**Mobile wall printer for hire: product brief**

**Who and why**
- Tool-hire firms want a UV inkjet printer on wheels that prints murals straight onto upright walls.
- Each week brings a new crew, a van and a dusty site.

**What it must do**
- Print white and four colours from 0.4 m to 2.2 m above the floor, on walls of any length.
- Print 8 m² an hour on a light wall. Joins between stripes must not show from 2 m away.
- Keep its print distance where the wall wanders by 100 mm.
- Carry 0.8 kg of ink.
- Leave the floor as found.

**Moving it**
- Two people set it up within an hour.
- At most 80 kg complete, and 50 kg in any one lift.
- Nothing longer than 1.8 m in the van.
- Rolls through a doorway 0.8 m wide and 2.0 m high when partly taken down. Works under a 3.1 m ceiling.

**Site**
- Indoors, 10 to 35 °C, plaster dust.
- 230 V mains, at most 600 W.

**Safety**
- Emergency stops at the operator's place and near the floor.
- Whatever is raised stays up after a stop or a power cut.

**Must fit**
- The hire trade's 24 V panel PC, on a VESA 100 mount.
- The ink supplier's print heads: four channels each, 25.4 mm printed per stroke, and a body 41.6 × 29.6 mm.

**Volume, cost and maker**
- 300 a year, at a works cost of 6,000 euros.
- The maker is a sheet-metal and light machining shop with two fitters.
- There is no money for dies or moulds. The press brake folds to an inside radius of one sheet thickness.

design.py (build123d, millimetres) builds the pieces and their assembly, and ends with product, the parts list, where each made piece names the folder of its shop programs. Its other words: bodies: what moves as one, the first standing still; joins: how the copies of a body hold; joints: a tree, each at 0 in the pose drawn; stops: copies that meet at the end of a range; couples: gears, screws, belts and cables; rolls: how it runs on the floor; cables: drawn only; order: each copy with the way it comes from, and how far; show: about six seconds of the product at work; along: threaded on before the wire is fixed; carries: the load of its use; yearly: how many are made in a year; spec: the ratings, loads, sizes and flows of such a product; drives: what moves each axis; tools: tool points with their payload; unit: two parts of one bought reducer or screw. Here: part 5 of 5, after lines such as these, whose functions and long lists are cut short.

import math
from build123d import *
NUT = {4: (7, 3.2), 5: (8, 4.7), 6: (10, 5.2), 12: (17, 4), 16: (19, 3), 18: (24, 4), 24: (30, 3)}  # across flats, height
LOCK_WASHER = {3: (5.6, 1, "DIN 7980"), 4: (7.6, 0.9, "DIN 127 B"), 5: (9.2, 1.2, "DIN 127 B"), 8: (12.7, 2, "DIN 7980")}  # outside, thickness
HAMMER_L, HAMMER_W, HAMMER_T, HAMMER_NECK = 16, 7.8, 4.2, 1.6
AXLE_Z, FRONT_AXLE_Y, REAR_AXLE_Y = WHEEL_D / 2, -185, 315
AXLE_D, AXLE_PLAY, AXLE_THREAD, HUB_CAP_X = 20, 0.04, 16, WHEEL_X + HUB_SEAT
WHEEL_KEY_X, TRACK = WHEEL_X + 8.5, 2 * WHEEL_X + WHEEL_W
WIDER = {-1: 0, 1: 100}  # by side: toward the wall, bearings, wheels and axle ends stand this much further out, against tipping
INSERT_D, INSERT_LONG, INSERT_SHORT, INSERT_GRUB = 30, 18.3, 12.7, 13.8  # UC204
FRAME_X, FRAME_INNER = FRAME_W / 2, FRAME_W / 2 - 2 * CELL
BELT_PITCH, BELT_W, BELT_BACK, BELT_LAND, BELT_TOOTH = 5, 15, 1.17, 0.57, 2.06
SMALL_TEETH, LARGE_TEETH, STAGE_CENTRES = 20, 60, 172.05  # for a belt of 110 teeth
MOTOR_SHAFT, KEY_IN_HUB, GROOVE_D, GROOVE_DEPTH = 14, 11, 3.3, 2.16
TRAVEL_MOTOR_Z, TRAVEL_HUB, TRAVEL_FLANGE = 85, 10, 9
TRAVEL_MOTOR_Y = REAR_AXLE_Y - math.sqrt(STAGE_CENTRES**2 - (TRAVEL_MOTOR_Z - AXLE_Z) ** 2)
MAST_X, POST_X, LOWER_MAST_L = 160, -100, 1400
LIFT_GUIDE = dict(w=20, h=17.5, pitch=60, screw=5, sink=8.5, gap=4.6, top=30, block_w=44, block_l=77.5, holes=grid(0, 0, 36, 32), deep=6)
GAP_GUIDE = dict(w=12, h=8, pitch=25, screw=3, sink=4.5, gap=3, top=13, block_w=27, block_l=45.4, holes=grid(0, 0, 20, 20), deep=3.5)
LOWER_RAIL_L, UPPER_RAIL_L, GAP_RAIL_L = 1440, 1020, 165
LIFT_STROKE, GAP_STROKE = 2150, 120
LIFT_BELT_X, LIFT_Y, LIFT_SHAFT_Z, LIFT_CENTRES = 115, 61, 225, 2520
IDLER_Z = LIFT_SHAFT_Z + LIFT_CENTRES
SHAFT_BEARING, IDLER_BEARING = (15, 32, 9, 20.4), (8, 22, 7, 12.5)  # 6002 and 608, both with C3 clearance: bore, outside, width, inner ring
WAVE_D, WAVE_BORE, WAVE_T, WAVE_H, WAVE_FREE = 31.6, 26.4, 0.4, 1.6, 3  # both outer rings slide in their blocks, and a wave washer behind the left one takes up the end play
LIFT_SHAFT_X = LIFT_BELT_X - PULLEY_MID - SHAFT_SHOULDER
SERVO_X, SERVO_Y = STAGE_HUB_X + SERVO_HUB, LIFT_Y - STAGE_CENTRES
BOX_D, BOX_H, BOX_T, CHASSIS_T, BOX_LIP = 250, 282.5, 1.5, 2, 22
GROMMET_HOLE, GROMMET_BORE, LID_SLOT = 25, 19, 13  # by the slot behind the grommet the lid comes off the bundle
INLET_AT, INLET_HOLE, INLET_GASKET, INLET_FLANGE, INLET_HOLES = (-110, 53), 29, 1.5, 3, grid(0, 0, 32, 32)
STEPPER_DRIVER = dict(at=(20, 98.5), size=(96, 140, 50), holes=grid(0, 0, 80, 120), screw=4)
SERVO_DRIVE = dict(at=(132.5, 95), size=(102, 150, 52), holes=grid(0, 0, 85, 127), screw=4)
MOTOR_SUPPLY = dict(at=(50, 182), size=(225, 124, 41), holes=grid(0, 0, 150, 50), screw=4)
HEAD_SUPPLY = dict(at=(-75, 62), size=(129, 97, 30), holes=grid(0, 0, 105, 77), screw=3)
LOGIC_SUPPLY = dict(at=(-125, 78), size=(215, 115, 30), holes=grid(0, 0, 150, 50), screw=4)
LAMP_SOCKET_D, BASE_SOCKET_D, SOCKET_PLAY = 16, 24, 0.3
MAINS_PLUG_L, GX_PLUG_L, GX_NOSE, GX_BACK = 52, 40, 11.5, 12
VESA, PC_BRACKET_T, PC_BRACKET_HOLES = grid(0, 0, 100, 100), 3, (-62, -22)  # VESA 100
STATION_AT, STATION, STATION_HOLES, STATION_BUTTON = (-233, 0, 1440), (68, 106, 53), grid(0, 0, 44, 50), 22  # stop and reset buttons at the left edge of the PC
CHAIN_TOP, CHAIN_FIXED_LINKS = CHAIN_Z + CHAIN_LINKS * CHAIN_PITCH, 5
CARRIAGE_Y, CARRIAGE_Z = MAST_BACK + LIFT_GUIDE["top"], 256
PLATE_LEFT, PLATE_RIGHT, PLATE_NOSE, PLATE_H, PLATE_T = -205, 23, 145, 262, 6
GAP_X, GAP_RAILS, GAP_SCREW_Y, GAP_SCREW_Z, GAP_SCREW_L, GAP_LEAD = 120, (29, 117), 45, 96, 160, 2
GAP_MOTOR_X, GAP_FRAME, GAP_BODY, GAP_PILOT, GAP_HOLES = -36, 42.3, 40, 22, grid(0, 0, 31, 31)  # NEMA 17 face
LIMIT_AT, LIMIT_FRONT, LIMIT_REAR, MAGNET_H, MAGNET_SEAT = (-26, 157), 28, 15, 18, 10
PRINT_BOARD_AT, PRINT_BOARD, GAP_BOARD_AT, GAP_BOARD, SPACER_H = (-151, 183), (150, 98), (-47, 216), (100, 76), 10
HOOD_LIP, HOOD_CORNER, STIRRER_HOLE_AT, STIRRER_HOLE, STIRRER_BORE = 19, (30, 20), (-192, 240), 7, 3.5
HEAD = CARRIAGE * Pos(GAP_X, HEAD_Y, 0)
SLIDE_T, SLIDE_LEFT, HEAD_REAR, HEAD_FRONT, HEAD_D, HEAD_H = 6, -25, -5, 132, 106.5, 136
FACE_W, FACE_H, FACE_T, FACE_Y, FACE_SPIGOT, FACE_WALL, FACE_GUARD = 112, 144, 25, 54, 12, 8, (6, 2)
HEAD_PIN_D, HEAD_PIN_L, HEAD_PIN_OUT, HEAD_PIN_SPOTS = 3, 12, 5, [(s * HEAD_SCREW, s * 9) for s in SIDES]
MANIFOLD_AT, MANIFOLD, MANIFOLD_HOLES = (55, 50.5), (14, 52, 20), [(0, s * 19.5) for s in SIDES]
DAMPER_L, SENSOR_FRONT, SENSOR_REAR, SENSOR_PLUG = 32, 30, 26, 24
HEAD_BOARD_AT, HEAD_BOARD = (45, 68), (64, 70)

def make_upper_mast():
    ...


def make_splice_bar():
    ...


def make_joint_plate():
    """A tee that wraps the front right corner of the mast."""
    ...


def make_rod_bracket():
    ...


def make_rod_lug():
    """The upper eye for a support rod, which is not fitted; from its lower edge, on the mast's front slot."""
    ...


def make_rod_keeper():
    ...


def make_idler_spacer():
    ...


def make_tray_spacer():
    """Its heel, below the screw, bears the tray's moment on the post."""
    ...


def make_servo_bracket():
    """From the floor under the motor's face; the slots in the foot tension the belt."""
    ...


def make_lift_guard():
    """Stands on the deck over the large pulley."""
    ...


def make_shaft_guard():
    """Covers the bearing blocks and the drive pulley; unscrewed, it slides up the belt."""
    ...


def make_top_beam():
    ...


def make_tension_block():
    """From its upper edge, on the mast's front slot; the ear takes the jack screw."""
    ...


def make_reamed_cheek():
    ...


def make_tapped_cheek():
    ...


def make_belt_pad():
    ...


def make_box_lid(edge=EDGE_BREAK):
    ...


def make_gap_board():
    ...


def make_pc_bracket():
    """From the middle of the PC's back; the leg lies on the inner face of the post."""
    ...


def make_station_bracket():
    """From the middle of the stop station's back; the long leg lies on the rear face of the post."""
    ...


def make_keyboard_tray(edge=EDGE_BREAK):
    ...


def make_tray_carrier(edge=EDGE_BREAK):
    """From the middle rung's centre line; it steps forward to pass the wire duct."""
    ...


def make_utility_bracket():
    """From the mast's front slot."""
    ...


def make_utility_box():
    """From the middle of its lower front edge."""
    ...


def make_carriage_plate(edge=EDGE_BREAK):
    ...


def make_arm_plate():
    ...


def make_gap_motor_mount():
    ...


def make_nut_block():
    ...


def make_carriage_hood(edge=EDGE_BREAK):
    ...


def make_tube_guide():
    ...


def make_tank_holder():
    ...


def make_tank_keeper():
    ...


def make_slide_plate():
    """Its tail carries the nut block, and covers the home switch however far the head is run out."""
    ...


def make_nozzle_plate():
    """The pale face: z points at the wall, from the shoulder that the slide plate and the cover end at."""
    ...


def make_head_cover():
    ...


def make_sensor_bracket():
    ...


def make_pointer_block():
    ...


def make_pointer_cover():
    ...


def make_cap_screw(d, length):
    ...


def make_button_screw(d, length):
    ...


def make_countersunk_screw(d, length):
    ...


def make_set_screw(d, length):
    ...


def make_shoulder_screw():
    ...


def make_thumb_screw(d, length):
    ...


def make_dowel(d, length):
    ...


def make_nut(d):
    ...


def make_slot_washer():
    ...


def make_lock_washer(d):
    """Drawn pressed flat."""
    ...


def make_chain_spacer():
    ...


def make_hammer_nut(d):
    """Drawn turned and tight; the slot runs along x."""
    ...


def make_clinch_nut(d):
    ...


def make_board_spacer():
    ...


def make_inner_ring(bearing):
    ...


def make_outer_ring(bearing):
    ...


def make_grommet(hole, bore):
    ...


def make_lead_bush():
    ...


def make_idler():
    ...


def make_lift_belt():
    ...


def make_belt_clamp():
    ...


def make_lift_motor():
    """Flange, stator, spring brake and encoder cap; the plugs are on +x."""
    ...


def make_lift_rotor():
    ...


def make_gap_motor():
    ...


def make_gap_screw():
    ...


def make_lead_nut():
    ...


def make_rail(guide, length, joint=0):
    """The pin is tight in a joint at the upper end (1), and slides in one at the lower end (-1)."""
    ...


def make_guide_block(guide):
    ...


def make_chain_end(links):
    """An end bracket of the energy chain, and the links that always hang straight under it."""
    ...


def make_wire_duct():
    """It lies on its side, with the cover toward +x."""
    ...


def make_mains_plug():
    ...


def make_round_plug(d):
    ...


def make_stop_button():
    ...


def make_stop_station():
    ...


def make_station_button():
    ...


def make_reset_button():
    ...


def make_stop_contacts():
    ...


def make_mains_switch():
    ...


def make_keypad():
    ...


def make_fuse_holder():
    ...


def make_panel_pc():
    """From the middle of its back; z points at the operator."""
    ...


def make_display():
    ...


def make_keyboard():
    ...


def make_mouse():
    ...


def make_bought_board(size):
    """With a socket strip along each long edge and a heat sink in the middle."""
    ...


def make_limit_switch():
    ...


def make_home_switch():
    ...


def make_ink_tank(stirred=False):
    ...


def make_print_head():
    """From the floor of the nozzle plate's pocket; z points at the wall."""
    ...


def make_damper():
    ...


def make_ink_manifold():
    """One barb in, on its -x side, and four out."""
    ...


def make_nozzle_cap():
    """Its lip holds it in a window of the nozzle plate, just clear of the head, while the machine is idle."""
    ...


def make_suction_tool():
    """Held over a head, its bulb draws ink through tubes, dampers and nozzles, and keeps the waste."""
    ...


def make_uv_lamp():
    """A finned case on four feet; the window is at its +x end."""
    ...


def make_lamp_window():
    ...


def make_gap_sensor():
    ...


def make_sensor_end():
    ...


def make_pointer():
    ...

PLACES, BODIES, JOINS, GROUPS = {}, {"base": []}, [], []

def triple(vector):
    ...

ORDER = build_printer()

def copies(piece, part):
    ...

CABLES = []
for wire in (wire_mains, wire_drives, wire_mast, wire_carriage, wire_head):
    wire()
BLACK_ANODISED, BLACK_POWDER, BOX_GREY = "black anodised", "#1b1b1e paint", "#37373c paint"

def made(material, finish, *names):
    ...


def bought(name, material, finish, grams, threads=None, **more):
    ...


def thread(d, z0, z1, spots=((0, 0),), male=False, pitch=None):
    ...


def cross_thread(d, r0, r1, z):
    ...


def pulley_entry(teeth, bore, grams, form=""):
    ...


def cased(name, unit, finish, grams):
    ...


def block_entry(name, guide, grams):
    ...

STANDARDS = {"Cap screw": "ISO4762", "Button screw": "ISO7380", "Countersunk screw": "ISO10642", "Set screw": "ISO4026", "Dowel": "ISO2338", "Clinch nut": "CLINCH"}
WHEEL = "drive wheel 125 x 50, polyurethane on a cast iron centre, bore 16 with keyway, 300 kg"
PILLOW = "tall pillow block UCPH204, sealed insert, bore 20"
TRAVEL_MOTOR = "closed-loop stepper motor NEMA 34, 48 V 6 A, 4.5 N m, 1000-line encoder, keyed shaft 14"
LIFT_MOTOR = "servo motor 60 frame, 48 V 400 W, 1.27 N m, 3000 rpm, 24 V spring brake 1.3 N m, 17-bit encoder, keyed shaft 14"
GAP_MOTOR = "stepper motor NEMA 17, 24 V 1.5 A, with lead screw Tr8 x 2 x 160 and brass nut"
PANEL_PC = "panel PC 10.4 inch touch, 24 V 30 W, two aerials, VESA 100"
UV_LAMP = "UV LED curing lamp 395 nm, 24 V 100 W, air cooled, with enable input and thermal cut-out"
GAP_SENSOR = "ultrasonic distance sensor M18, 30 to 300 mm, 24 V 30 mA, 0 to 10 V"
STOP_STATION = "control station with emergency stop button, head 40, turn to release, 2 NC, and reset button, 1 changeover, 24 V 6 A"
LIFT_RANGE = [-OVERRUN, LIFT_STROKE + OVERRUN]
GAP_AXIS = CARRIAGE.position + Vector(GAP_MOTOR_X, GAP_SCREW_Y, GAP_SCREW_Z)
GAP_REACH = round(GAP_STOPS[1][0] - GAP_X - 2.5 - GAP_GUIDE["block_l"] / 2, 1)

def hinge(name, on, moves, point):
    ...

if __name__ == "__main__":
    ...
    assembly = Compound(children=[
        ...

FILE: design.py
        *copies("Lift motor", make_lift_motor()),  # Lift motor
        *copies("Lift rotor", make_lift_rotor()),  # Lift rotor
        *copies("Servo bracket", make_servo_bracket()),  # Servo bracket
        *copies("Stop button", make_stop_button()),  # Stop button
        *copies("Stop contacts", make_stop_contacts()),  # Stop contacts
        *copies("Mains switch", make_mains_switch()),  # Mains switch
        *copies("Fuse holder", make_fuse_holder()),  # Fuse holder
        *copies("Box lid", make_box_lid()),  # Box lid
        *copies("Grommet", make_grommet(GROMMET_HOLE, GROMMET_BORE)),  # Grommet
        *copies("Small grommet", make_grommet(STIRRER_HOLE, STIRRER_BORE)),  # Small grommet
        *copies("Rod bracket", make_rod_bracket()),  # Rod bracket
        *copies("Round plug", make_round_plug(LAMP_SOCKET_D)),  # Round plug
        *copies("Base plug", make_round_plug(BASE_SOCKET_D)),  # Base plug
        *copies("Mains plug", make_mains_plug()),  # Mains plug
        *copies("Lift guard", make_lift_guard()),  # Lift guard
        *copies("Shaft guard", make_shaft_guard()),  # Shaft guard
        *copies("Lift block", make_guide_block(LIFT_GUIDE)),  # Lift block
        *copies("Splice bar", make_splice_bar()),  # Splice bar
        *copies("Upper mast", make_upper_mast()),  # Upper mast
        *copies("Upper rail", make_rail(LIFT_GUIDE, UPPER_RAIL_L, -1)),  # Upper rail
        *copies("Idler", make_idler()),  # Idler
        *copies("Idler bearing inner", make_inner_ring(IDLER_BEARING)),  # Idler bearing inner
        *copies("Idler bearing outer", make_outer_ring(IDLER_BEARING)),  # Idler bearing outer
        *copies("Top beam", make_top_beam()),  # Top beam
        *copies("Reamed cheek", make_reamed_cheek()),  # Reamed cheek
        *copies("Tapped cheek", make_tapped_cheek()),  # Tapped cheek
        *copies("Idler spacer", make_idler_spacer()),  # Idler spacer
        *copies("Shoulder screw", make_shoulder_screw()),  # Shoulder screw
        *copies("Tension block", make_tension_block()),  # Tension block
        *copies("Rod lug", make_rod_lug()),  # Rod lug
        *copies("Rod keeper", make_rod_keeper()),  # Rod keeper
        *copies("Slot washer", make_slot_washer()),  # Slot washer
        *copies("Joint plate", make_joint_plate()),  # Joint plate
        *copies("Carriage plate", make_carriage_plate()),  # Carriage plate
        *copies("Lift belt", make_lift_belt()),  # Lift belt
        *copies("Belt pad", make_belt_pad()),  # Belt pad
        *copies("Belt clamp", make_belt_clamp()),  # Belt clamp
        *copies("Limit switch", make_limit_switch()),  # Limit switch
        *copies("Arm plate", make_arm_plate()),  # Arm plate
        *copies("Gap rail", make_rail(GAP_GUIDE, GAP_RAIL_L)),  # Gap rail
        *copies("Gap block", make_guide_block(GAP_GUIDE)),  # Gap block
        *copies("Home switch", make_home_switch()),  # Home switch
        *copies("Gap motor mount", make_gap_motor_mount()),  # Gap motor mount
        *copies("Slide plate", make_slide_plate()),  # Slide plate
        *copies("Nut block", make_nut_block()),  # Nut block
        *copies("Nozzle plate", make_nozzle_plate()),  # Nozzle plate
        *copies("Head pin", make_dowel(HEAD_PIN_D, HEAD_PIN_L)),  # Head pin
        *copies("Print head", make_print_head()),  # Print head
        *copies("Damper", make_damper()),  # Damper
        *copies("Ink manifold", make_ink_manifold()),  # Ink manifold
        *copies("Lead nut", make_lead_nut()),  # Lead nut
        *copies("Gap motor", make_gap_motor()),  # Gap motor
        *copies("Gap screw", make_gap_screw()),  # Gap screw
        *copies("Head cover", make_head_cover()),  # Head cover
        *copies("Cover knob", make_thumb_screw(3, 8)),  # Cover knob
        *copies("Sensor bracket", make_sensor_bracket()),  # Sensor bracket
        *copies("Gap sensor", make_gap_sensor()),  # Gap sensor
        *copies("Sensor end", make_sensor_end()),  # Sensor end
        *copies("Head board", make_bought_board(HEAD_BOARD)),  # Head board
        *copies("Pointer block", make_pointer_block()),  # Pointer block
        *copies("Pointer", make_pointer()),  # Pointer
        *copies("Pointer cover", make_pointer_cover()),  # Pointer cover
        *copies("UV lamp", make_uv_lamp()),  # UV lamp
        *copies("Lamp window", make_lamp_window()),  # Lamp window
        *copies("Lead bush", make_lead_bush()),  # Lead bush
        *copies("Chain fixed end", make_chain_end(CHAIN_FIXED_LINKS)),  # Chain fixed end
        *copies("Chain spacer", make_chain_spacer()),  # Chain spacer
        *copies("Chain moving end", make_chain_end(1)),  # Chain moving end
        *copies("Board spacer", make_board_spacer()),  # Board spacer
        *copies("Print board", make_bought_board(PRINT_BOARD)),  # Print board
        *copies("Gap board", make_gap_board()),  # Gap board
        *copies("Carriage hood", make_carriage_hood()),  # Carriage hood
        *copies("Keypad", make_keypad()),  # Keypad
        *copies("Tank holder", make_tank_holder()),  # Tank holder
        *copies("Ink tank", make_ink_tank()),  # Ink tank
        *copies("White tank", make_ink_tank(stirred=True)),  # White tank
        *copies("Tank keeper", make_tank_keeper()),  # Tank keeper
        *copies("Tube guide", make_tube_guide()),  # Tube guide
        *copies("Wire duct", make_wire_duct()),  # Wire duct
        *copies("Display", make_display()),  # Display
        *copies("Panel PC", make_panel_pc()),  # Panel PC
        *copies("PC bracket", make_pc_bracket()),  # PC bracket
        *copies("Stop station", make_stop_station()),  # Stop station
        *copies("Station button", make_station_button()),  # Station button
        *copies("Reset button", make_reset_button()),  # Reset button
        *copies("Station bracket", make_station_bracket()),  # Station bracket
        *copies("Tray spacer", make_tray_spacer()),  # Tray spacer
        *copies("Tray carrier", make_tray_carrier()),  # Tray carrier
        *copies("Keyboard tray", make_keyboard_tray()),  # Keyboard tray
        *copies("Thumb screw", make_thumb_screw(6, 10)),  # Thumb screw
        *copies("Keyboard", make_keyboard()),  # Keyboard
        *copies("Mouse", make_mouse()),  # Mouse
        *copies("Utility box", make_utility_box()),  # Utility box
        *copies("Utility bracket", make_utility_bracket()),  # Utility bracket
        *copies("Nozzle cap", make_nozzle_cap()),  # Nozzle cap
        *copies("Suction tool", make_suction_tool()),  # Suction tool
        *copies("Button screw M3x6", make_button_screw(3, 6)),  # Button screw M3x6

        *copies("Button screw M3x8", make_button_screw(3, 8)),  # Button screw M3x8
        *copies("Button screw M4x6", make_button_screw(4, 6)),  # Button screw M4x6
        *copies("Button screw M4x8", make_button_screw(4, 8)),  # Button screw M4x8
        *copies("Button screw M4x10", make_button_screw(4, 10)),  # Button screw M4x10
        *copies("Button screw M4x12", make_button_screw(4, 12)),  # Button screw M4x12
        *copies("Button screw M4x35", make_button_screw(4, 35)),  # Button screw M4x35
        *copies("Button screw M5x8", make_button_screw(5, 8)),  # Button screw M5x8
        *copies("Cap screw M3x5", make_cap_screw(3, 5)),  # Cap screw M3x5
        *copies("Cap screw M3x10", make_cap_screw(3, 10)),  # Cap screw M3x10
        *copies("Cap screw M3x14", make_cap_screw(3, 14)),  # Cap screw M3x14
        *copies("Cap screw M3x25", make_cap_screw(3, 25)),  # Cap screw M3x25
        *copies("Cap screw M4x12", make_cap_screw(4, 12)),  # Cap screw M4x12
        *copies("Cap screw M4x30", make_cap_screw(4, 30)),  # Cap screw M4x30
        *copies("Cap screw M4x45", make_cap_screw(4, 45)),  # Cap screw M4x45
        *copies("Cap screw M4x50", make_cap_screw(4, 50)),  # Cap screw M4x50
        *copies("Cap screw M5x12", make_cap_screw(5, 12)),  # Cap screw M5x12
        *copies("Cap screw M5x16", make_cap_screw(5, 16)),  # Cap screw M5x16
        *copies("Cap screw M5x20", make_cap_screw(5, 20)),  # Cap screw M5x20
        *copies("Cap screw M5x25", make_cap_screw(5, 25)),  # Cap screw M5x25
        *copies("Cap screw M6x10", make_cap_screw(6, 10)),  # Cap screw M6x10
        *copies("Cap screw M6x12", make_cap_screw(6, 12)),  # Cap screw M6x12
        *copies("Cap screw M6x16", make_cap_screw(6, 16)),  # Cap screw M6x16
        *copies("Cap screw M6x45", make_cap_screw(6, 45)),  # Cap screw M6x45
        *copies("Cap screw M8x20", make_cap_screw(8, 20)),  # Cap screw M8x20
        *copies("Cap screw M8x25", make_cap_screw(8, 25)),  # Cap screw M8x25
        *copies("Clinch nut M3", make_clinch_nut(3)),  # Clinch nut M3
        *copies("Clinch nut M4", make_clinch_nut(4)),  # Clinch nut M4
        *copies("Clinch nut M5", make_clinch_nut(5)),  # Clinch nut M5
        *copies("Clinch nut M6", make_clinch_nut(6)),  # Clinch nut M6
        *copies("Countersunk screw M4x16", make_countersunk_screw(4, 16)),  # Countersunk screw M4x16
        *copies("Countersunk screw M4x20", make_countersunk_screw(4, 20)),  # Countersunk screw M4x20
        *copies("Countersunk screw M6x16", make_countersunk_screw(6, 16)),  # Countersunk screw M6x16
        *copies("Countersunk screw M6x20", make_countersunk_screw(6, 20)),  # Countersunk screw M6x20
        *copies("Countersunk screw M8x30", make_countersunk_screw(8, 30)),  # Countersunk screw M8x30
        *copies("Dowel 4x16", make_dowel(4, 16)),  # Dowel 4x16
        *copies("Dowel 5x18", make_dowel(5, 18)),  # Dowel 5x18
        *copies("Dowel 8x20", make_dowel(8, 20)),  # Dowel 8x20
        *copies("Hammer nut M5", make_hammer_nut(5)),  # Hammer nut M5
        *copies("Hammer nut M6", make_hammer_nut(6)),  # Hammer nut M6
        *copies("Lock washer M3", make_lock_washer(3)),  # Lock washer M3
        *copies("Lock washer M4", make_lock_washer(4)),  # Lock washer M4
        *copies("Lock washer M5", make_lock_washer(5)),  # Lock washer M5
        *copies("Lock washer M8", make_lock_washer(8)),  # Lock washer M8
        *copies("Nut M4", make_nut(4)),  # Nut M4
        *copies("Nut M5", make_nut(5)),  # Nut M5
        *copies("Nut M6", make_nut(6)),  # Nut M6
        *copies("Nut M12", make_nut(12)),  # Nut M12
        *copies("Nut M16", make_nut(16)),  # Nut M16
        *copies("Nut M18", make_nut(18)),  # Nut M18
        *copies("Nut M24", make_nut(24)),  # Nut M24
        *copies("Set screw M3x3", make_set_screw(3, 3)),  # Set screw M3x3
        *copies("Set screw M5x6", make_set_screw(5, 6)),  # Set screw M5x6
        *copies("Set screw M6x6", make_set_screw(6, 6)),  # Set screw M6x6
        *copies("Set screw M6x8", make_set_screw(6, 8)),  # Set screw M6x8
    ])

product = {
    "name": "Wall mural UV inkjet printer",
    "yearly": 300,
    "pieces": {
        **made("aluminium 6063-T6", BLACK_ANODISED, "End beam", "Side rail", "Outer rail", "Middle beam", "Lower mast", "Upper mast", "Post", "Rung", "Low rung"),
        **made("aluminium 6061-T6", BLACK_ANODISED, "Deck", "Travel motor plate", "Bearing block", "Top beam", "Tension block", "Buffer bracket", "Reamed cheek", "Tapped cheek", "Belt pad", "Chain hanger",
               "Carriage plate", "Arm plate", "Gap motor mount", "Nut block", "Slide plate", "Pointer block", "Tray spacer", "Belt keeper", "Buffer post"),
        **made("aluminium 6061-T6", "aluminium", "Idler spacer"),
        **made("aluminium 6061-T6", "grey anodised", "Hub cap"),
        **made("aluminium 6061-T6", "#e6e1d2 paint", "Nozzle plate"),
        **made("steel C45", "zinc steel", "Front axle", "Drive axle", "Deck pin"),
        **made("steel C45", "blackened steel", "Lift shaft"),
        **made("mild steel S235", "zinc steel", "Splice bar", "Rail bar", "Servo bracket"),
        **made("mild steel S235", BLACK_POWDER, "Rod bracket", "Rod lug", "Rod keeper"),
        **made("structural steel S355", BLACK_POWDER, "PC bracket", "Station bracket", "Keyboard tray", "Tray carrier", "Sensor bracket"),  # S355MC to EN 10149-2, the sheet grade that bears a bend radius of one thickness
        **made("stainless steel 304", "stainless steel", "Joint plate"),
        **made("steel DC01", BOX_GREY, "Box chassis", "Box shell", "Box lid", "Box strap"),
        **made("steel DC01", BLACK_POWDER, "Utility bracket", "Utility box", "Lift guard", "Shaft guard", "Travel guard"),
        **made("aluminium 5052-H32", BLACK_POWDER, "Carriage hood", "Tube guide", "Tank holder", "Tank keeper", "Head cover", "Pointer cover"),
        **made("FR4", "green plastic", "Stop board", "Gap board"),
        **{name: {"bought": f"{standard} {name.split()[-1]}", "finish": "stainless steel"} for name in PLACES for kind, standard in STANDARDS.items() if name.startswith(kind)},
        **{f"Nut M{d}": {"bought": f"ISO4032 M{d}", "finish": "stainless steel"} for d in (4, 5, 6)},
        **{f"Nut M{d}": bought(f"panel nut M{d} x 1", "brass", "nickel", grams, thread(d, 0, NUT[d][1], pitch=1)) for d, grams in ((12, 4.5), (16, 2.8), (18, 8), (24, 8.3))},
        **{f"Hammer nut M{d}": bought(f"hammer nut with retaining clip for profile 30, slot 8, M{d}, steel", "mild steel", "zinc steel", 3.2, thread(d, HAMMER_NECK, -HAMMER_T)) for d in (5, 6)},
        "Sliding nut": bought("slide-in nut for profile 30, slot 8, M8, steel", "mild steel", "zinc steel", 9, thread(8, HAMMER_NECK, -HAMMER_T)),
        "Knob nut": bought("slide-in nut with sprung ball for profile 30, slot 8, M6, steel", "mild steel", "zinc steel", 10, thread(6, HAMMER_NECK, -HAMMER_T)),
        **{f"Lock washer M{d}": bought(f"spring lock washer M{d}, {LOCK_WASHER[d][2]}", "spring steel", "zinc steel", grams) for d, grams in ((3, 0.1), (4, 0.2), (5, 0.4), (8, 1.1))},
        "Slot washer": {"bought": "ISO7089 M6", "finish": "stainless steel"},
        "Chain spacer": bought("aluminium round spacer M4 x 40, plain, outside 8", "aluminium", "aluminium", 3.8),
        "Clinch standoff": {"bought": "STANDOFF M3x8"},
        "Earth stud": {"bought": "STUD M4x12"},
        "Shaft bearing inner": {"bought": "BEARING 6002"},
        "Shaft bearing outer": {"bought": "BEARING 6002"},
        "Idler bearing inner": {"bought": "BEARING 608"},
        "Idler bearing outer": {"bought": "BEARING 608"},
        "Wave washer": bought(f"wave spring washer for a bearing of 32, {WAVE_D} x {WAVE_BORE} x {WAVE_T}, free height {WAVE_FREE}, 50 N", "spring steel", "blackened steel", 0.74, flexible=True),
        "Rail pin": bought("hardened dowel pin 6 m6 x 20, steel, ISO 8734", "steel", "bright steel", 4.4),
        "Head pin": bought("hardened dowel pin 3 m6 x 12, steel, ISO 8734", "steel", "bright steel", 0.66),
        "Heavy washer": bought("heavy washer DIN 7349 M8, 21 x 4", "steel", "zinc steel", 9),
        "Shoulder screw": bought("shoulder screw ISO 7379 8 x 40, M6", "steel", "blackened steel", 23, thread(6, -40, -51, male=True)),
        "Thumb screw": bought("knurled thumb screw DIN 653 M6 x 10", "stainless steel", "stainless steel", 19, thread(6, 0, -10, male=True)),
        "Cover knob": bought("knurled thumb screw DIN 653 M3 x 8", "stainless steel", "stainless steel", 2.5, thread(3, 0, -8, male=True)),
        "Star knob": bought("star knob 32 with steel stud M6 x 16", "nylon", "black plastic", 16, thread(6, 0, -16, male=True)),
        "Board spacer": bought("male-female hexagon standoff M3 x 10 + 6, brass", "brass", "brass", 2.2, thread(3, 0, -6, male=True) + thread(3, SPACER_H, SPACER_H - 6)),
        "Ring terminal": bought("ring terminal M4 for 1.5 mm2 earth wire", "copper", "nickel", 1),
        "Axle key": bought("parallel key DIN6885 A 6 x 6 x 25", "steel C45", "bright steel", 6.7),
        "Wheel key": bought("parallel key DIN6885 A 5 x 5 x 12", "steel C45", "bright steel", 2.1),
        "Shaft key": bought("parallel key DIN6885 A 5 x 5 x 20", "steel C45", "bright steel", 3.7),
        "Grommet": bought("rubber grommet 25 x 19", "rubber", "black rubber", 3),
        "Small grommet": bought("rubber grommet 7 x 3.5", "rubber", "black rubber", 0.4),
        "Lead bush": bought("insulating bush 8.5 x 14", "nylon", "black plastic", 0.4),
        "Gusset": bought("cast corner bracket 58 x 58 x 28 for slot 8 profile", "aluminium", "aluminium", 58),
        "End cap": bought("end cap for profile 30 x 60", "nylon", "black plastic", 6),
        "Post cap": bought("end cap for profile 40 x 40", "nylon", "black plastic", 5),
        "Wheel hub": bought(WHEEL, "cast iron", "black paint", 1350),
        "Tyre": bought(WHEEL, "polyurethane", "#c81e32 plastic", 300),
        "Pillow housing": bought(PILLOW, "cast iron", "#3a3a3d paint", 820),
        "Pillow insert": bought(PILLOW, "steel", "bright steel", 120, cross_thread(6, AXLE_D / 2, INSERT_D / 2, INSERT_GRUB)),
        "Small pulley": pulley_entry(SMALL_TEETH, MOTOR_SHAFT, 42),
        "Axle pulley": pulley_entry(LARGE_TEETH, AXLE_D, 375),
        "Lift stage pulley": pulley_entry(LARGE_TEETH, MOTOR_SHAFT, 377, ", without flanges"),  # its belt slides on between teeth and deck, and the motor's pulley guides it
        "Idler": bought("toothed idler pulley HTD 5M, 20 teeth, for a 15 belt, with two seats 22 x 7", "aluminium", "aluminium", 18),
        "Stage belt": bought("timing belt HTD 5M, 15 wide, endless, 550 long, 110 teeth", "rubber", "black rubber", 28, flexible=True),
        "Lift belt": bought("timing belt HTD 5M, 15 wide, open, 5140 long, white polyurethane with steel cords", "polyurethane", "white plastic", 320, flexible=True),
        "Belt clamp": bought("toothed clamp plate for belt HTD 5M, 15 wide", "aluminium", "aluminium", 55),
        "Travel motor": bought(TRAVEL_MOTOR, "steel", BLACK_POWDER, 1850),
        "Encoder cover": bought(TRAVEL_MOTOR, "aluminium", "aluminium", 15),
        "Travel rotor": bought(TRAVEL_MOTOR, "steel", "bright steel", 650),
        "Lift motor": bought(LIFT_MOTOR, "aluminium", BLACK_POWDER, 1450),
        "Lift rotor": bought(LIFT_MOTOR, "steel", "bright steel", 350),
        "Gap motor": bought(GAP_MOTOR, "steel", BLACK_POWDER, 220, thread(3, 0, -4.5, GAP_HOLES)),
        "Gap screw": bought(GAP_MOTOR, "stainless steel", "stainless steel", 105),
        "Lead nut": bought(GAP_MOTOR, "brass", "brass", 14),
        "Lower rail": bought(f"profile rail size 20, {LOWER_RAIL_L} long, hardened and ground, first of a matched pair with ends bored for a joint pin", "steel", "blackened steel", 2.21 * LOWER_RAIL_L),
        "Upper rail": bought(f"profile rail size 20, {UPPER_RAIL_L} long, hardened and ground, second of the matched pair", "steel", "blackened steel", 2.21 * UPPER_RAIL_L),
        "Gap rail": bought(f"miniature profile rail size 12, {GAP_RAIL_L} long, hardened and ground", "steel", "bright steel", 0.65 * GAP_RAIL_L),
        "Lift block": block_entry("ball guide block for profile rail size 20, with wipers", LIFT_GUIDE, 300),
        "Gap block": block_entry("long ball guide block for miniature profile rail size 12", GAP_GUIDE, 54),
        "Buffer": bought("rubber buffer 20 x 15 with a bonded face plate and one stud M6 x 10", "rubber", "black rubber", 13, thread(6, 0, -10, male=True)),
        "Limit magnet": bought("actuating magnet 20 x 18 for a magnetic switch, axial, two with north and two with south pole outward", "ferrite", "black plastic", 18),
        "Chain fixed end": bought("energy chain 15 x 22, bend radius 48, 52 links: fixed end with its bracket", "nylon", "black plastic", 52),
        "Chain moving end": bought("energy chain 15 x 22: moving end with its bracket", "nylon", "black plastic", 14),
        "Wire duct": bought("slotted wire duct 30 x 35 with cover", "PVC", "#a9bbd0 plastic", 270),
        "Inner duct": bought("slotted wire duct 25 x 25", "PVC", "#a9bbd0 plastic", 35),
        "Motor supply": cased("enclosed power supply 115/230 V to 48 V 12.5 A 600 W", MOTOR_SUPPLY, "aluminium", 950),
        "Logic supply": cased("enclosed power supply 115/230 V to 24 V 14.6 A 350 W", LOGIC_SUPPLY, "aluminium", 760),
        "Head supply": cased("enclosed power supply 100-240 V to 42 V 2.3 A 100 W", HEAD_SUPPLY, "aluminium", 340),
        "Stepper driver": cased("closed-loop stepper driver 48 V, 8 A peak", STEPPER_DRIVER, "black paint", 570),
        "Servo drive": cased("servo drive 48 V, 10 A, 30 A peak, with brake output and brake resistor", SERVO_DRIVE, "dark grey paint", 700),
        "Mains filter": bought("mains filter 250 V 10 A", "steel", "zinc steel", 150),
        "Contactor": bought("DC contactor 48 V 30 A with mirror contact, coil 24 V 3 W", "nylon", "grey plastic", 190),
        "Terminal block": bought("covered terminal block, 3 poles, 250 V 20 A", "nylon", "grey plastic", 45),
        "Fan": bought("axial fan 120 x 25, 24 V 3.8 W", "PBT", "black plastic", 172),
        "Fan guard": bought("wire fan guard 120", "steel", "chrome", 45),
        "Inlet gasket": bought("flange gasket with tethered dust cap for a round inlet", "rubber", "black rubber", 18),  # 2 thick, drawn squeezed by a quarter
        "Mains socket": bought("round flanged mains inlet, 3 poles, earth pin bonded to the shell, 250 V 16 A", "zinc alloy", "chrome", 85, thread(28, INLET_FLANGE, 20, male=True, pitch=1.5)),
        "Mains plug": bought("round screwed mains connector with cord clamp, 3 poles, 250 V 16 A", "zinc alloy", "chrome", 95, thread(28, 9, 20, pitch=1.5)),
        "Round socket": bought("GX16 panel socket, 8 pins, 125 V 5 A", "zinc alloy", "nickel", 11, thread(16, 0, GX_NOSE, male=True, pitch=1)),
        "Round plug": bought("GX16 cable plug with cord clamp, 8 pins, 125 V 5 A", "zinc alloy", "dark grey paint", 22, thread(16, 5.5, GX_NOSE, pitch=1)),
        "Base socket": bought("round panel socket M24, screened, 12 pins, 250 V 10 A", "zinc alloy", "nickel", 28, thread(BASE_SOCKET_D, 0, GX_NOSE, male=True, pitch=1)),
        "Base plug": bought("round cable plug M24 with cord clamp, screened, 12 pins, 250 V 10 A", "zinc alloy", "dark grey paint", 52, thread(BASE_SOCKET_D, 5.5, GX_NOSE, pitch=1)),
        "Stop station": bought(STOP_STATION, "polycarbonate", "yellow plastic", 190, thread(4, 0, 8, STATION_HOLES)),
        "Station button": bought(STOP_STATION, "nylon", "red plastic", 30),
        "Reset button": bought(STOP_STATION, "nylon", "blue plastic", 8),
        "Stop button": bought("emergency stop button 22 mm, head 40, turn to release", "nylon", "red plastic", 35, thread(22, 0, -16, male=True, pitch=1.5)),
        "Stop contacts": bought("contact block with ring nut for a 22 mm stop button, 2 NC, 24 V 6 A", "nylon", "black plastic", 30, thread(22, -BOX_T, -18, pitch=1.5)),
        "Mains switch": bought("rocker switch, two poles, 250 V 16 A, snap-in", "nylon", "black plastic", 14),
        "Fuse holder": bought("panel fuse holder with fuse 5 x 20, T 10 A 250 V", "nylon", "black plastic", 8, thread(12, 0, -12, male=True, pitch=1)),
        "Keypad": bought("keypad with three push switches, 24 V 50 mA, snap-in", "ABS", "#5a2a2e plastic", 16),
        "Panel PC": bought(PANEL_PC, "aluminium", "#17171a paint", 1900, thread(4, 0, 8, VESA)),
        "Display": bought(PANEL_PC, "glass", "#1f7fe0 paint", 125),
        "Keyboard": bought("compact USB keyboard, 5 V 0.1 A", "ABS", "black plastic", 330),
        "Mouse": bought("USB mouse, 5 V 0.1 A", "ABS", "black plastic", 85),
        "Print board": bought("print controller board for two piezo heads, 24 V 1 A and 42 V 2 A, Ethernet, step outputs", "FR4", "green plastic", 140),
        "Head board": bought("head driver board for two piezo heads, 42 V 2 A", "FR4", "green plastic", 40),
        "Limit switch": bought("magnetic proximity sensor M12, one output for each pole, on at 4 mT, 24 V 10 mA", "brass", "nickel", 25, thread(12, LIMIT_REAR, -LIMIT_FRONT, male=True, pitch=1)),
        "Home switch": bought("reflective optical sensor, 5 V 20 mA", "ABS", "black plastic", 3),
        "Ink tank": bought("opaque UV ink tank 160 ml with vented cap", "polypropylene", "black plastic", 38),
        "White tank": bought("opaque UV ink tank 160 ml with vented cap and stirrer, 24 V 1 W", "polypropylene", "black plastic", 68),
        "Print head": bought("piezo print head for UV ink, four channels, with datum hole and slot, 42 V", "stainless steel", "#b9b4a4 plastic", 60),
        "Damper": bought("ink damper with filter and self-sealing valve for UV ink", "polypropylene", "black plastic", 5),  # holds back the tanks' head of up to 20 mbar
        "Ink manifold": bought("ink manifold for UV ink, one barb to four", "POM", "black plastic", 20, thread(3, 0, 10, MANIFOLD_HOLES)),
        "Nozzle cap": bought("light-tight push-in nozzle cap for a UV print head", "EPDM rubber", "black rubber", 25),
        "Suction tool": bought("priming bulb with suction cup for a UV print head", "EPDM rubber", "black rubber", 28),
        "UV lamp": bought(UV_LAMP, "aluminium", "#2c2c30 paint", 480),
        "Lamp window": bought(UV_LAMP, "glass", "#e8ecf4 plastic", 3),
        "Gap sensor": bought(GAP_SENSOR, "brass", "nickel", 45, thread(18, -SENSOR_REAR, SENSOR_FRONT, male=True, pitch=1)),
        "Sensor end": bought(GAP_SENSOR, "PBT", "#f0a014 plastic", 6),
        "Pointer": bought("red cross laser module 12 x 35, 5 V, 1 mW", "brass", "brass", 16),
    },
    "bodies": BODIES,
    "joins": JOINS,
    "joints": [
        hinge("travel", "base", "rear axle", (TRACK / 2 + WIDER[1], REAR_AXLE_Y, AXLE_Z)),
        hinge("rear axle left wheel", "base", "rear axle left wheel", (-TRACK / 2, REAR_AXLE_Y, AXLE_Z)),
        hinge("front axle", "base", "front axle", (TRACK / 2 + WIDER[1], FRONT_AXLE_Y, AXLE_Z)),
        hinge("front axle left wheel", "base", "front axle left wheel", (-TRACK / 2, FRONT_AXLE_Y, AXLE_Z)),
        hinge("travel rotor", "base", "travel rotor", (FRAME_INNER, TRAVEL_MOTOR_Y, TRAVEL_MOTOR_Z)),
        {"name": "lift", "type": "slide", "on": "base", "moves": "carriage", "at": [MAST_X, CARRIAGE_Y, CARRIAGE_Z + PLATE_H / 2], "axis": [0, 0, 1], "range": LIFT_RANGE},
        hinge("lift shaft", "base", "lift shaft", (LIFT_SHAFT_X, LIFT_Y, LIFT_SHAFT_Z)),
        hinge("lift rotor", "base", "lift rotor", (SERVO_X, SERVO_Y, LIFT_SHAFT_Z)),
        hinge("idler", "base", "idler", (LIFT_BELT_X, LIFT_Y, IDLER_Z)),
        {"name": "gap", "type": "slide", "on": "carriage", "moves": "head", "at": triple(GAP_AXIS), "axis": [1, 0, 0], "range": [-GAP_REACH, GAP_REACH]},
        hinge("gap screw", "carriage", "gap screw", GAP_AXIS),
    ],
    "stops": [
        {"joint": "lift", "at": LIFT_RANGE[0], "between": ["Carriage plate-1", "Buffer-1"]},
        {"joint": "lift", "at": LIFT_RANGE[1], "between": ["Carriage plate-1", "Buffer-2"]},
        {"joint": "gap", "at": -GAP_REACH, "between": ["Gap block-2", "Dowel 5x18-1"]},
        {"joint": "gap", "at": GAP_REACH, "between": ["Gap block-2", "Dowel 5x18-2"]},
    ],
    "couples": [
        {"follows": "rear axle left wheel", "drive": "travel", "ratio": 1, "between": ["Wheel hub-1", "Wheel key-1"]},
        {"follows": "front axle left wheel", "drive": "front axle", "ratio": 1, "between": ["Wheel hub-3", "Wheel key-3"]},
        {"follows": "travel rotor", "drive": "travel", "ratio": LARGE_TEETH / SMALL_TEETH, "between": ["Small pulley-1", "Axle pulley-1"], "belt": "Stage belt-1"},
        {"follows": "lift shaft", "drive": "lift", "ratio": 360 / (SMALL_TEETH * BELT_PITCH), "between": ["Small pulley-2", "Belt clamp-1"], "belt": "Lift belt-1"},
        {"follows": "idler", "drive": "lift shaft", "ratio": 1, "between": ["Idler-1", "Small pulley-2"], "belt": "Lift belt-1"},
        {"follows": "lift rotor", "drive": "lift shaft", "ratio": LARGE_TEETH / SMALL_TEETH, "between": ["Small pulley-3", "Lift stage pulley-1"], "belt": "Stage belt-2"},
        {"follows": "gap screw", "drive": "gap", "ratio": -360 / GAP_LEAD, "between": ["Gap screw-1", "Lead nut-1"], "unit": True},
    ],
    "rolls": {"along": [0, 1, 0], "wheels": [["rear axle left wheel", "Tyre-1"], ["travel", "Tyre-2"], ["front axle left wheel", "Tyre-3"], ["front axle", "Tyre-4"]], "driven_by": "travel"},
    "carries": [{"on": ["Keyboard tray-1"], "newtons": 100}],
    "drives": [
        {"joint": "travel", "by": ["Travel motor-1", "Travel rotor-1"], "rated": 5.3, "peak": 10.5, "speed": 92},  # 3.7 N m at 5 A rms, half of it rated, through 3:1; rolling and stepping ask 3 N m
        {"joint": "lift", "by": ["Lift motor-1", "Lift rotor-1"], "rated": 225, "peak": 450, "speed": 800, "brake": True},  # 1.27 N m through 3:1; 8.6 kg at 3 m/s2 ask 110 N, and the brake holds 245 N
        {"joint": "gap", "by": ["Gap motor-1", "Gap screw-1"], "rated": 90, "peak": 200, "speed": 20},  # 0.09 N m at 600 rpm on a self-locking screw
    ],
    "tools": [{"on": "Nozzle plate-1", "at": triple(HEAD.position + Vector(HEAD_FRONT + FACE_T, FACE_Y, HEAD_H / 2)), "payload_kg": 0.8}],
    # Mains, 115 or 230 V, 10 A: inlet, fuse in the live core, two-pole switch, filter, terminal block, three-core leads to the three supplies.
    # Earth: inlet to a stud of its own on the welded box; from a second stud to the terminal block and to the lid. Outside the box all is 48 V or less.
    # 48 V, 12.5 A, motor supply, through the contactor: stepper driver (travel motor, set to 7 A peak, 5 A rms, on four pins of the plug behind the box; its encoder on six, the screen on one),
    #   servo drive (lift motor 10 A, limited to 20 A peak, its brake and its encoder, by three leads in the box).
    # 24 V, 14.6 A, logic supply, all of it through the stop board's fuses. 3 A, one pair of 0.75 mm2 that branches in the duct: panel PC 1.3 A, print board and stirrer 1 A (bundle). 1 A: fan 0.2 A and stop circuit.
    # 24 V behind the 8 A fuse and both stop relays, cores of 1 mm2: by the bundle the UV lamp 4.2 A (round plug on the hood) and the gap board 1.2 A;
    #   behind a further 1 A: contactor coil 0.13 A, brake 0.3 A, the enable inputs of both drives, and the ready line, without which the print board ends the job and stops jetting.
    # Either stop button (console, by the duct; box) drops both relays. They stay off until the reset button is pressed, and then only if they and the contactor had really opened.
    # Gap board: gap motor, set to 1 A, both gap sensors, limit switch, home switch, keypad, pointer, and a serial link to the print board.
    # 42 V, 2.3 A, head supply: by the bundle to the print board, then by flat cables to the head board and both heads.
    # The bundle also carries Ethernet from the PC, the step pulses to both drives, and the limit switch's two outputs to the lower and upper limit inputs of the servo drive.
    # Each limit stops the lift in its own direction only, so the carriage can be driven off it. The gap board reads the lower one too, and the lift homes on it.
    # The print board switches the lamp on only while it prints.
    "cables": CABLES,
    "order": ORDER,
    "show": [
        {"move": {"gap": 45}, "seconds": 0.7},
        {"move": {"lift": LIFT_STROKE}, "seconds": 2},
        {"move": {"travel": -120}, "seconds": 0.7},
        {"move": {"lift": 0, "gap": 20}, "seconds": 2},
        {"move": {"travel": -240, "gap": -45}, "seconds": 0.8},
    ],
    "spec": {
        "grams": 69000,
        "size": [762, 684, 2775],
        "mates": [["PC bracket-1", "VESA 100"], ["Gap motor mount-1", "NEMA 17"]],
        "volts": 230,
        "watts": 600,
    },
}
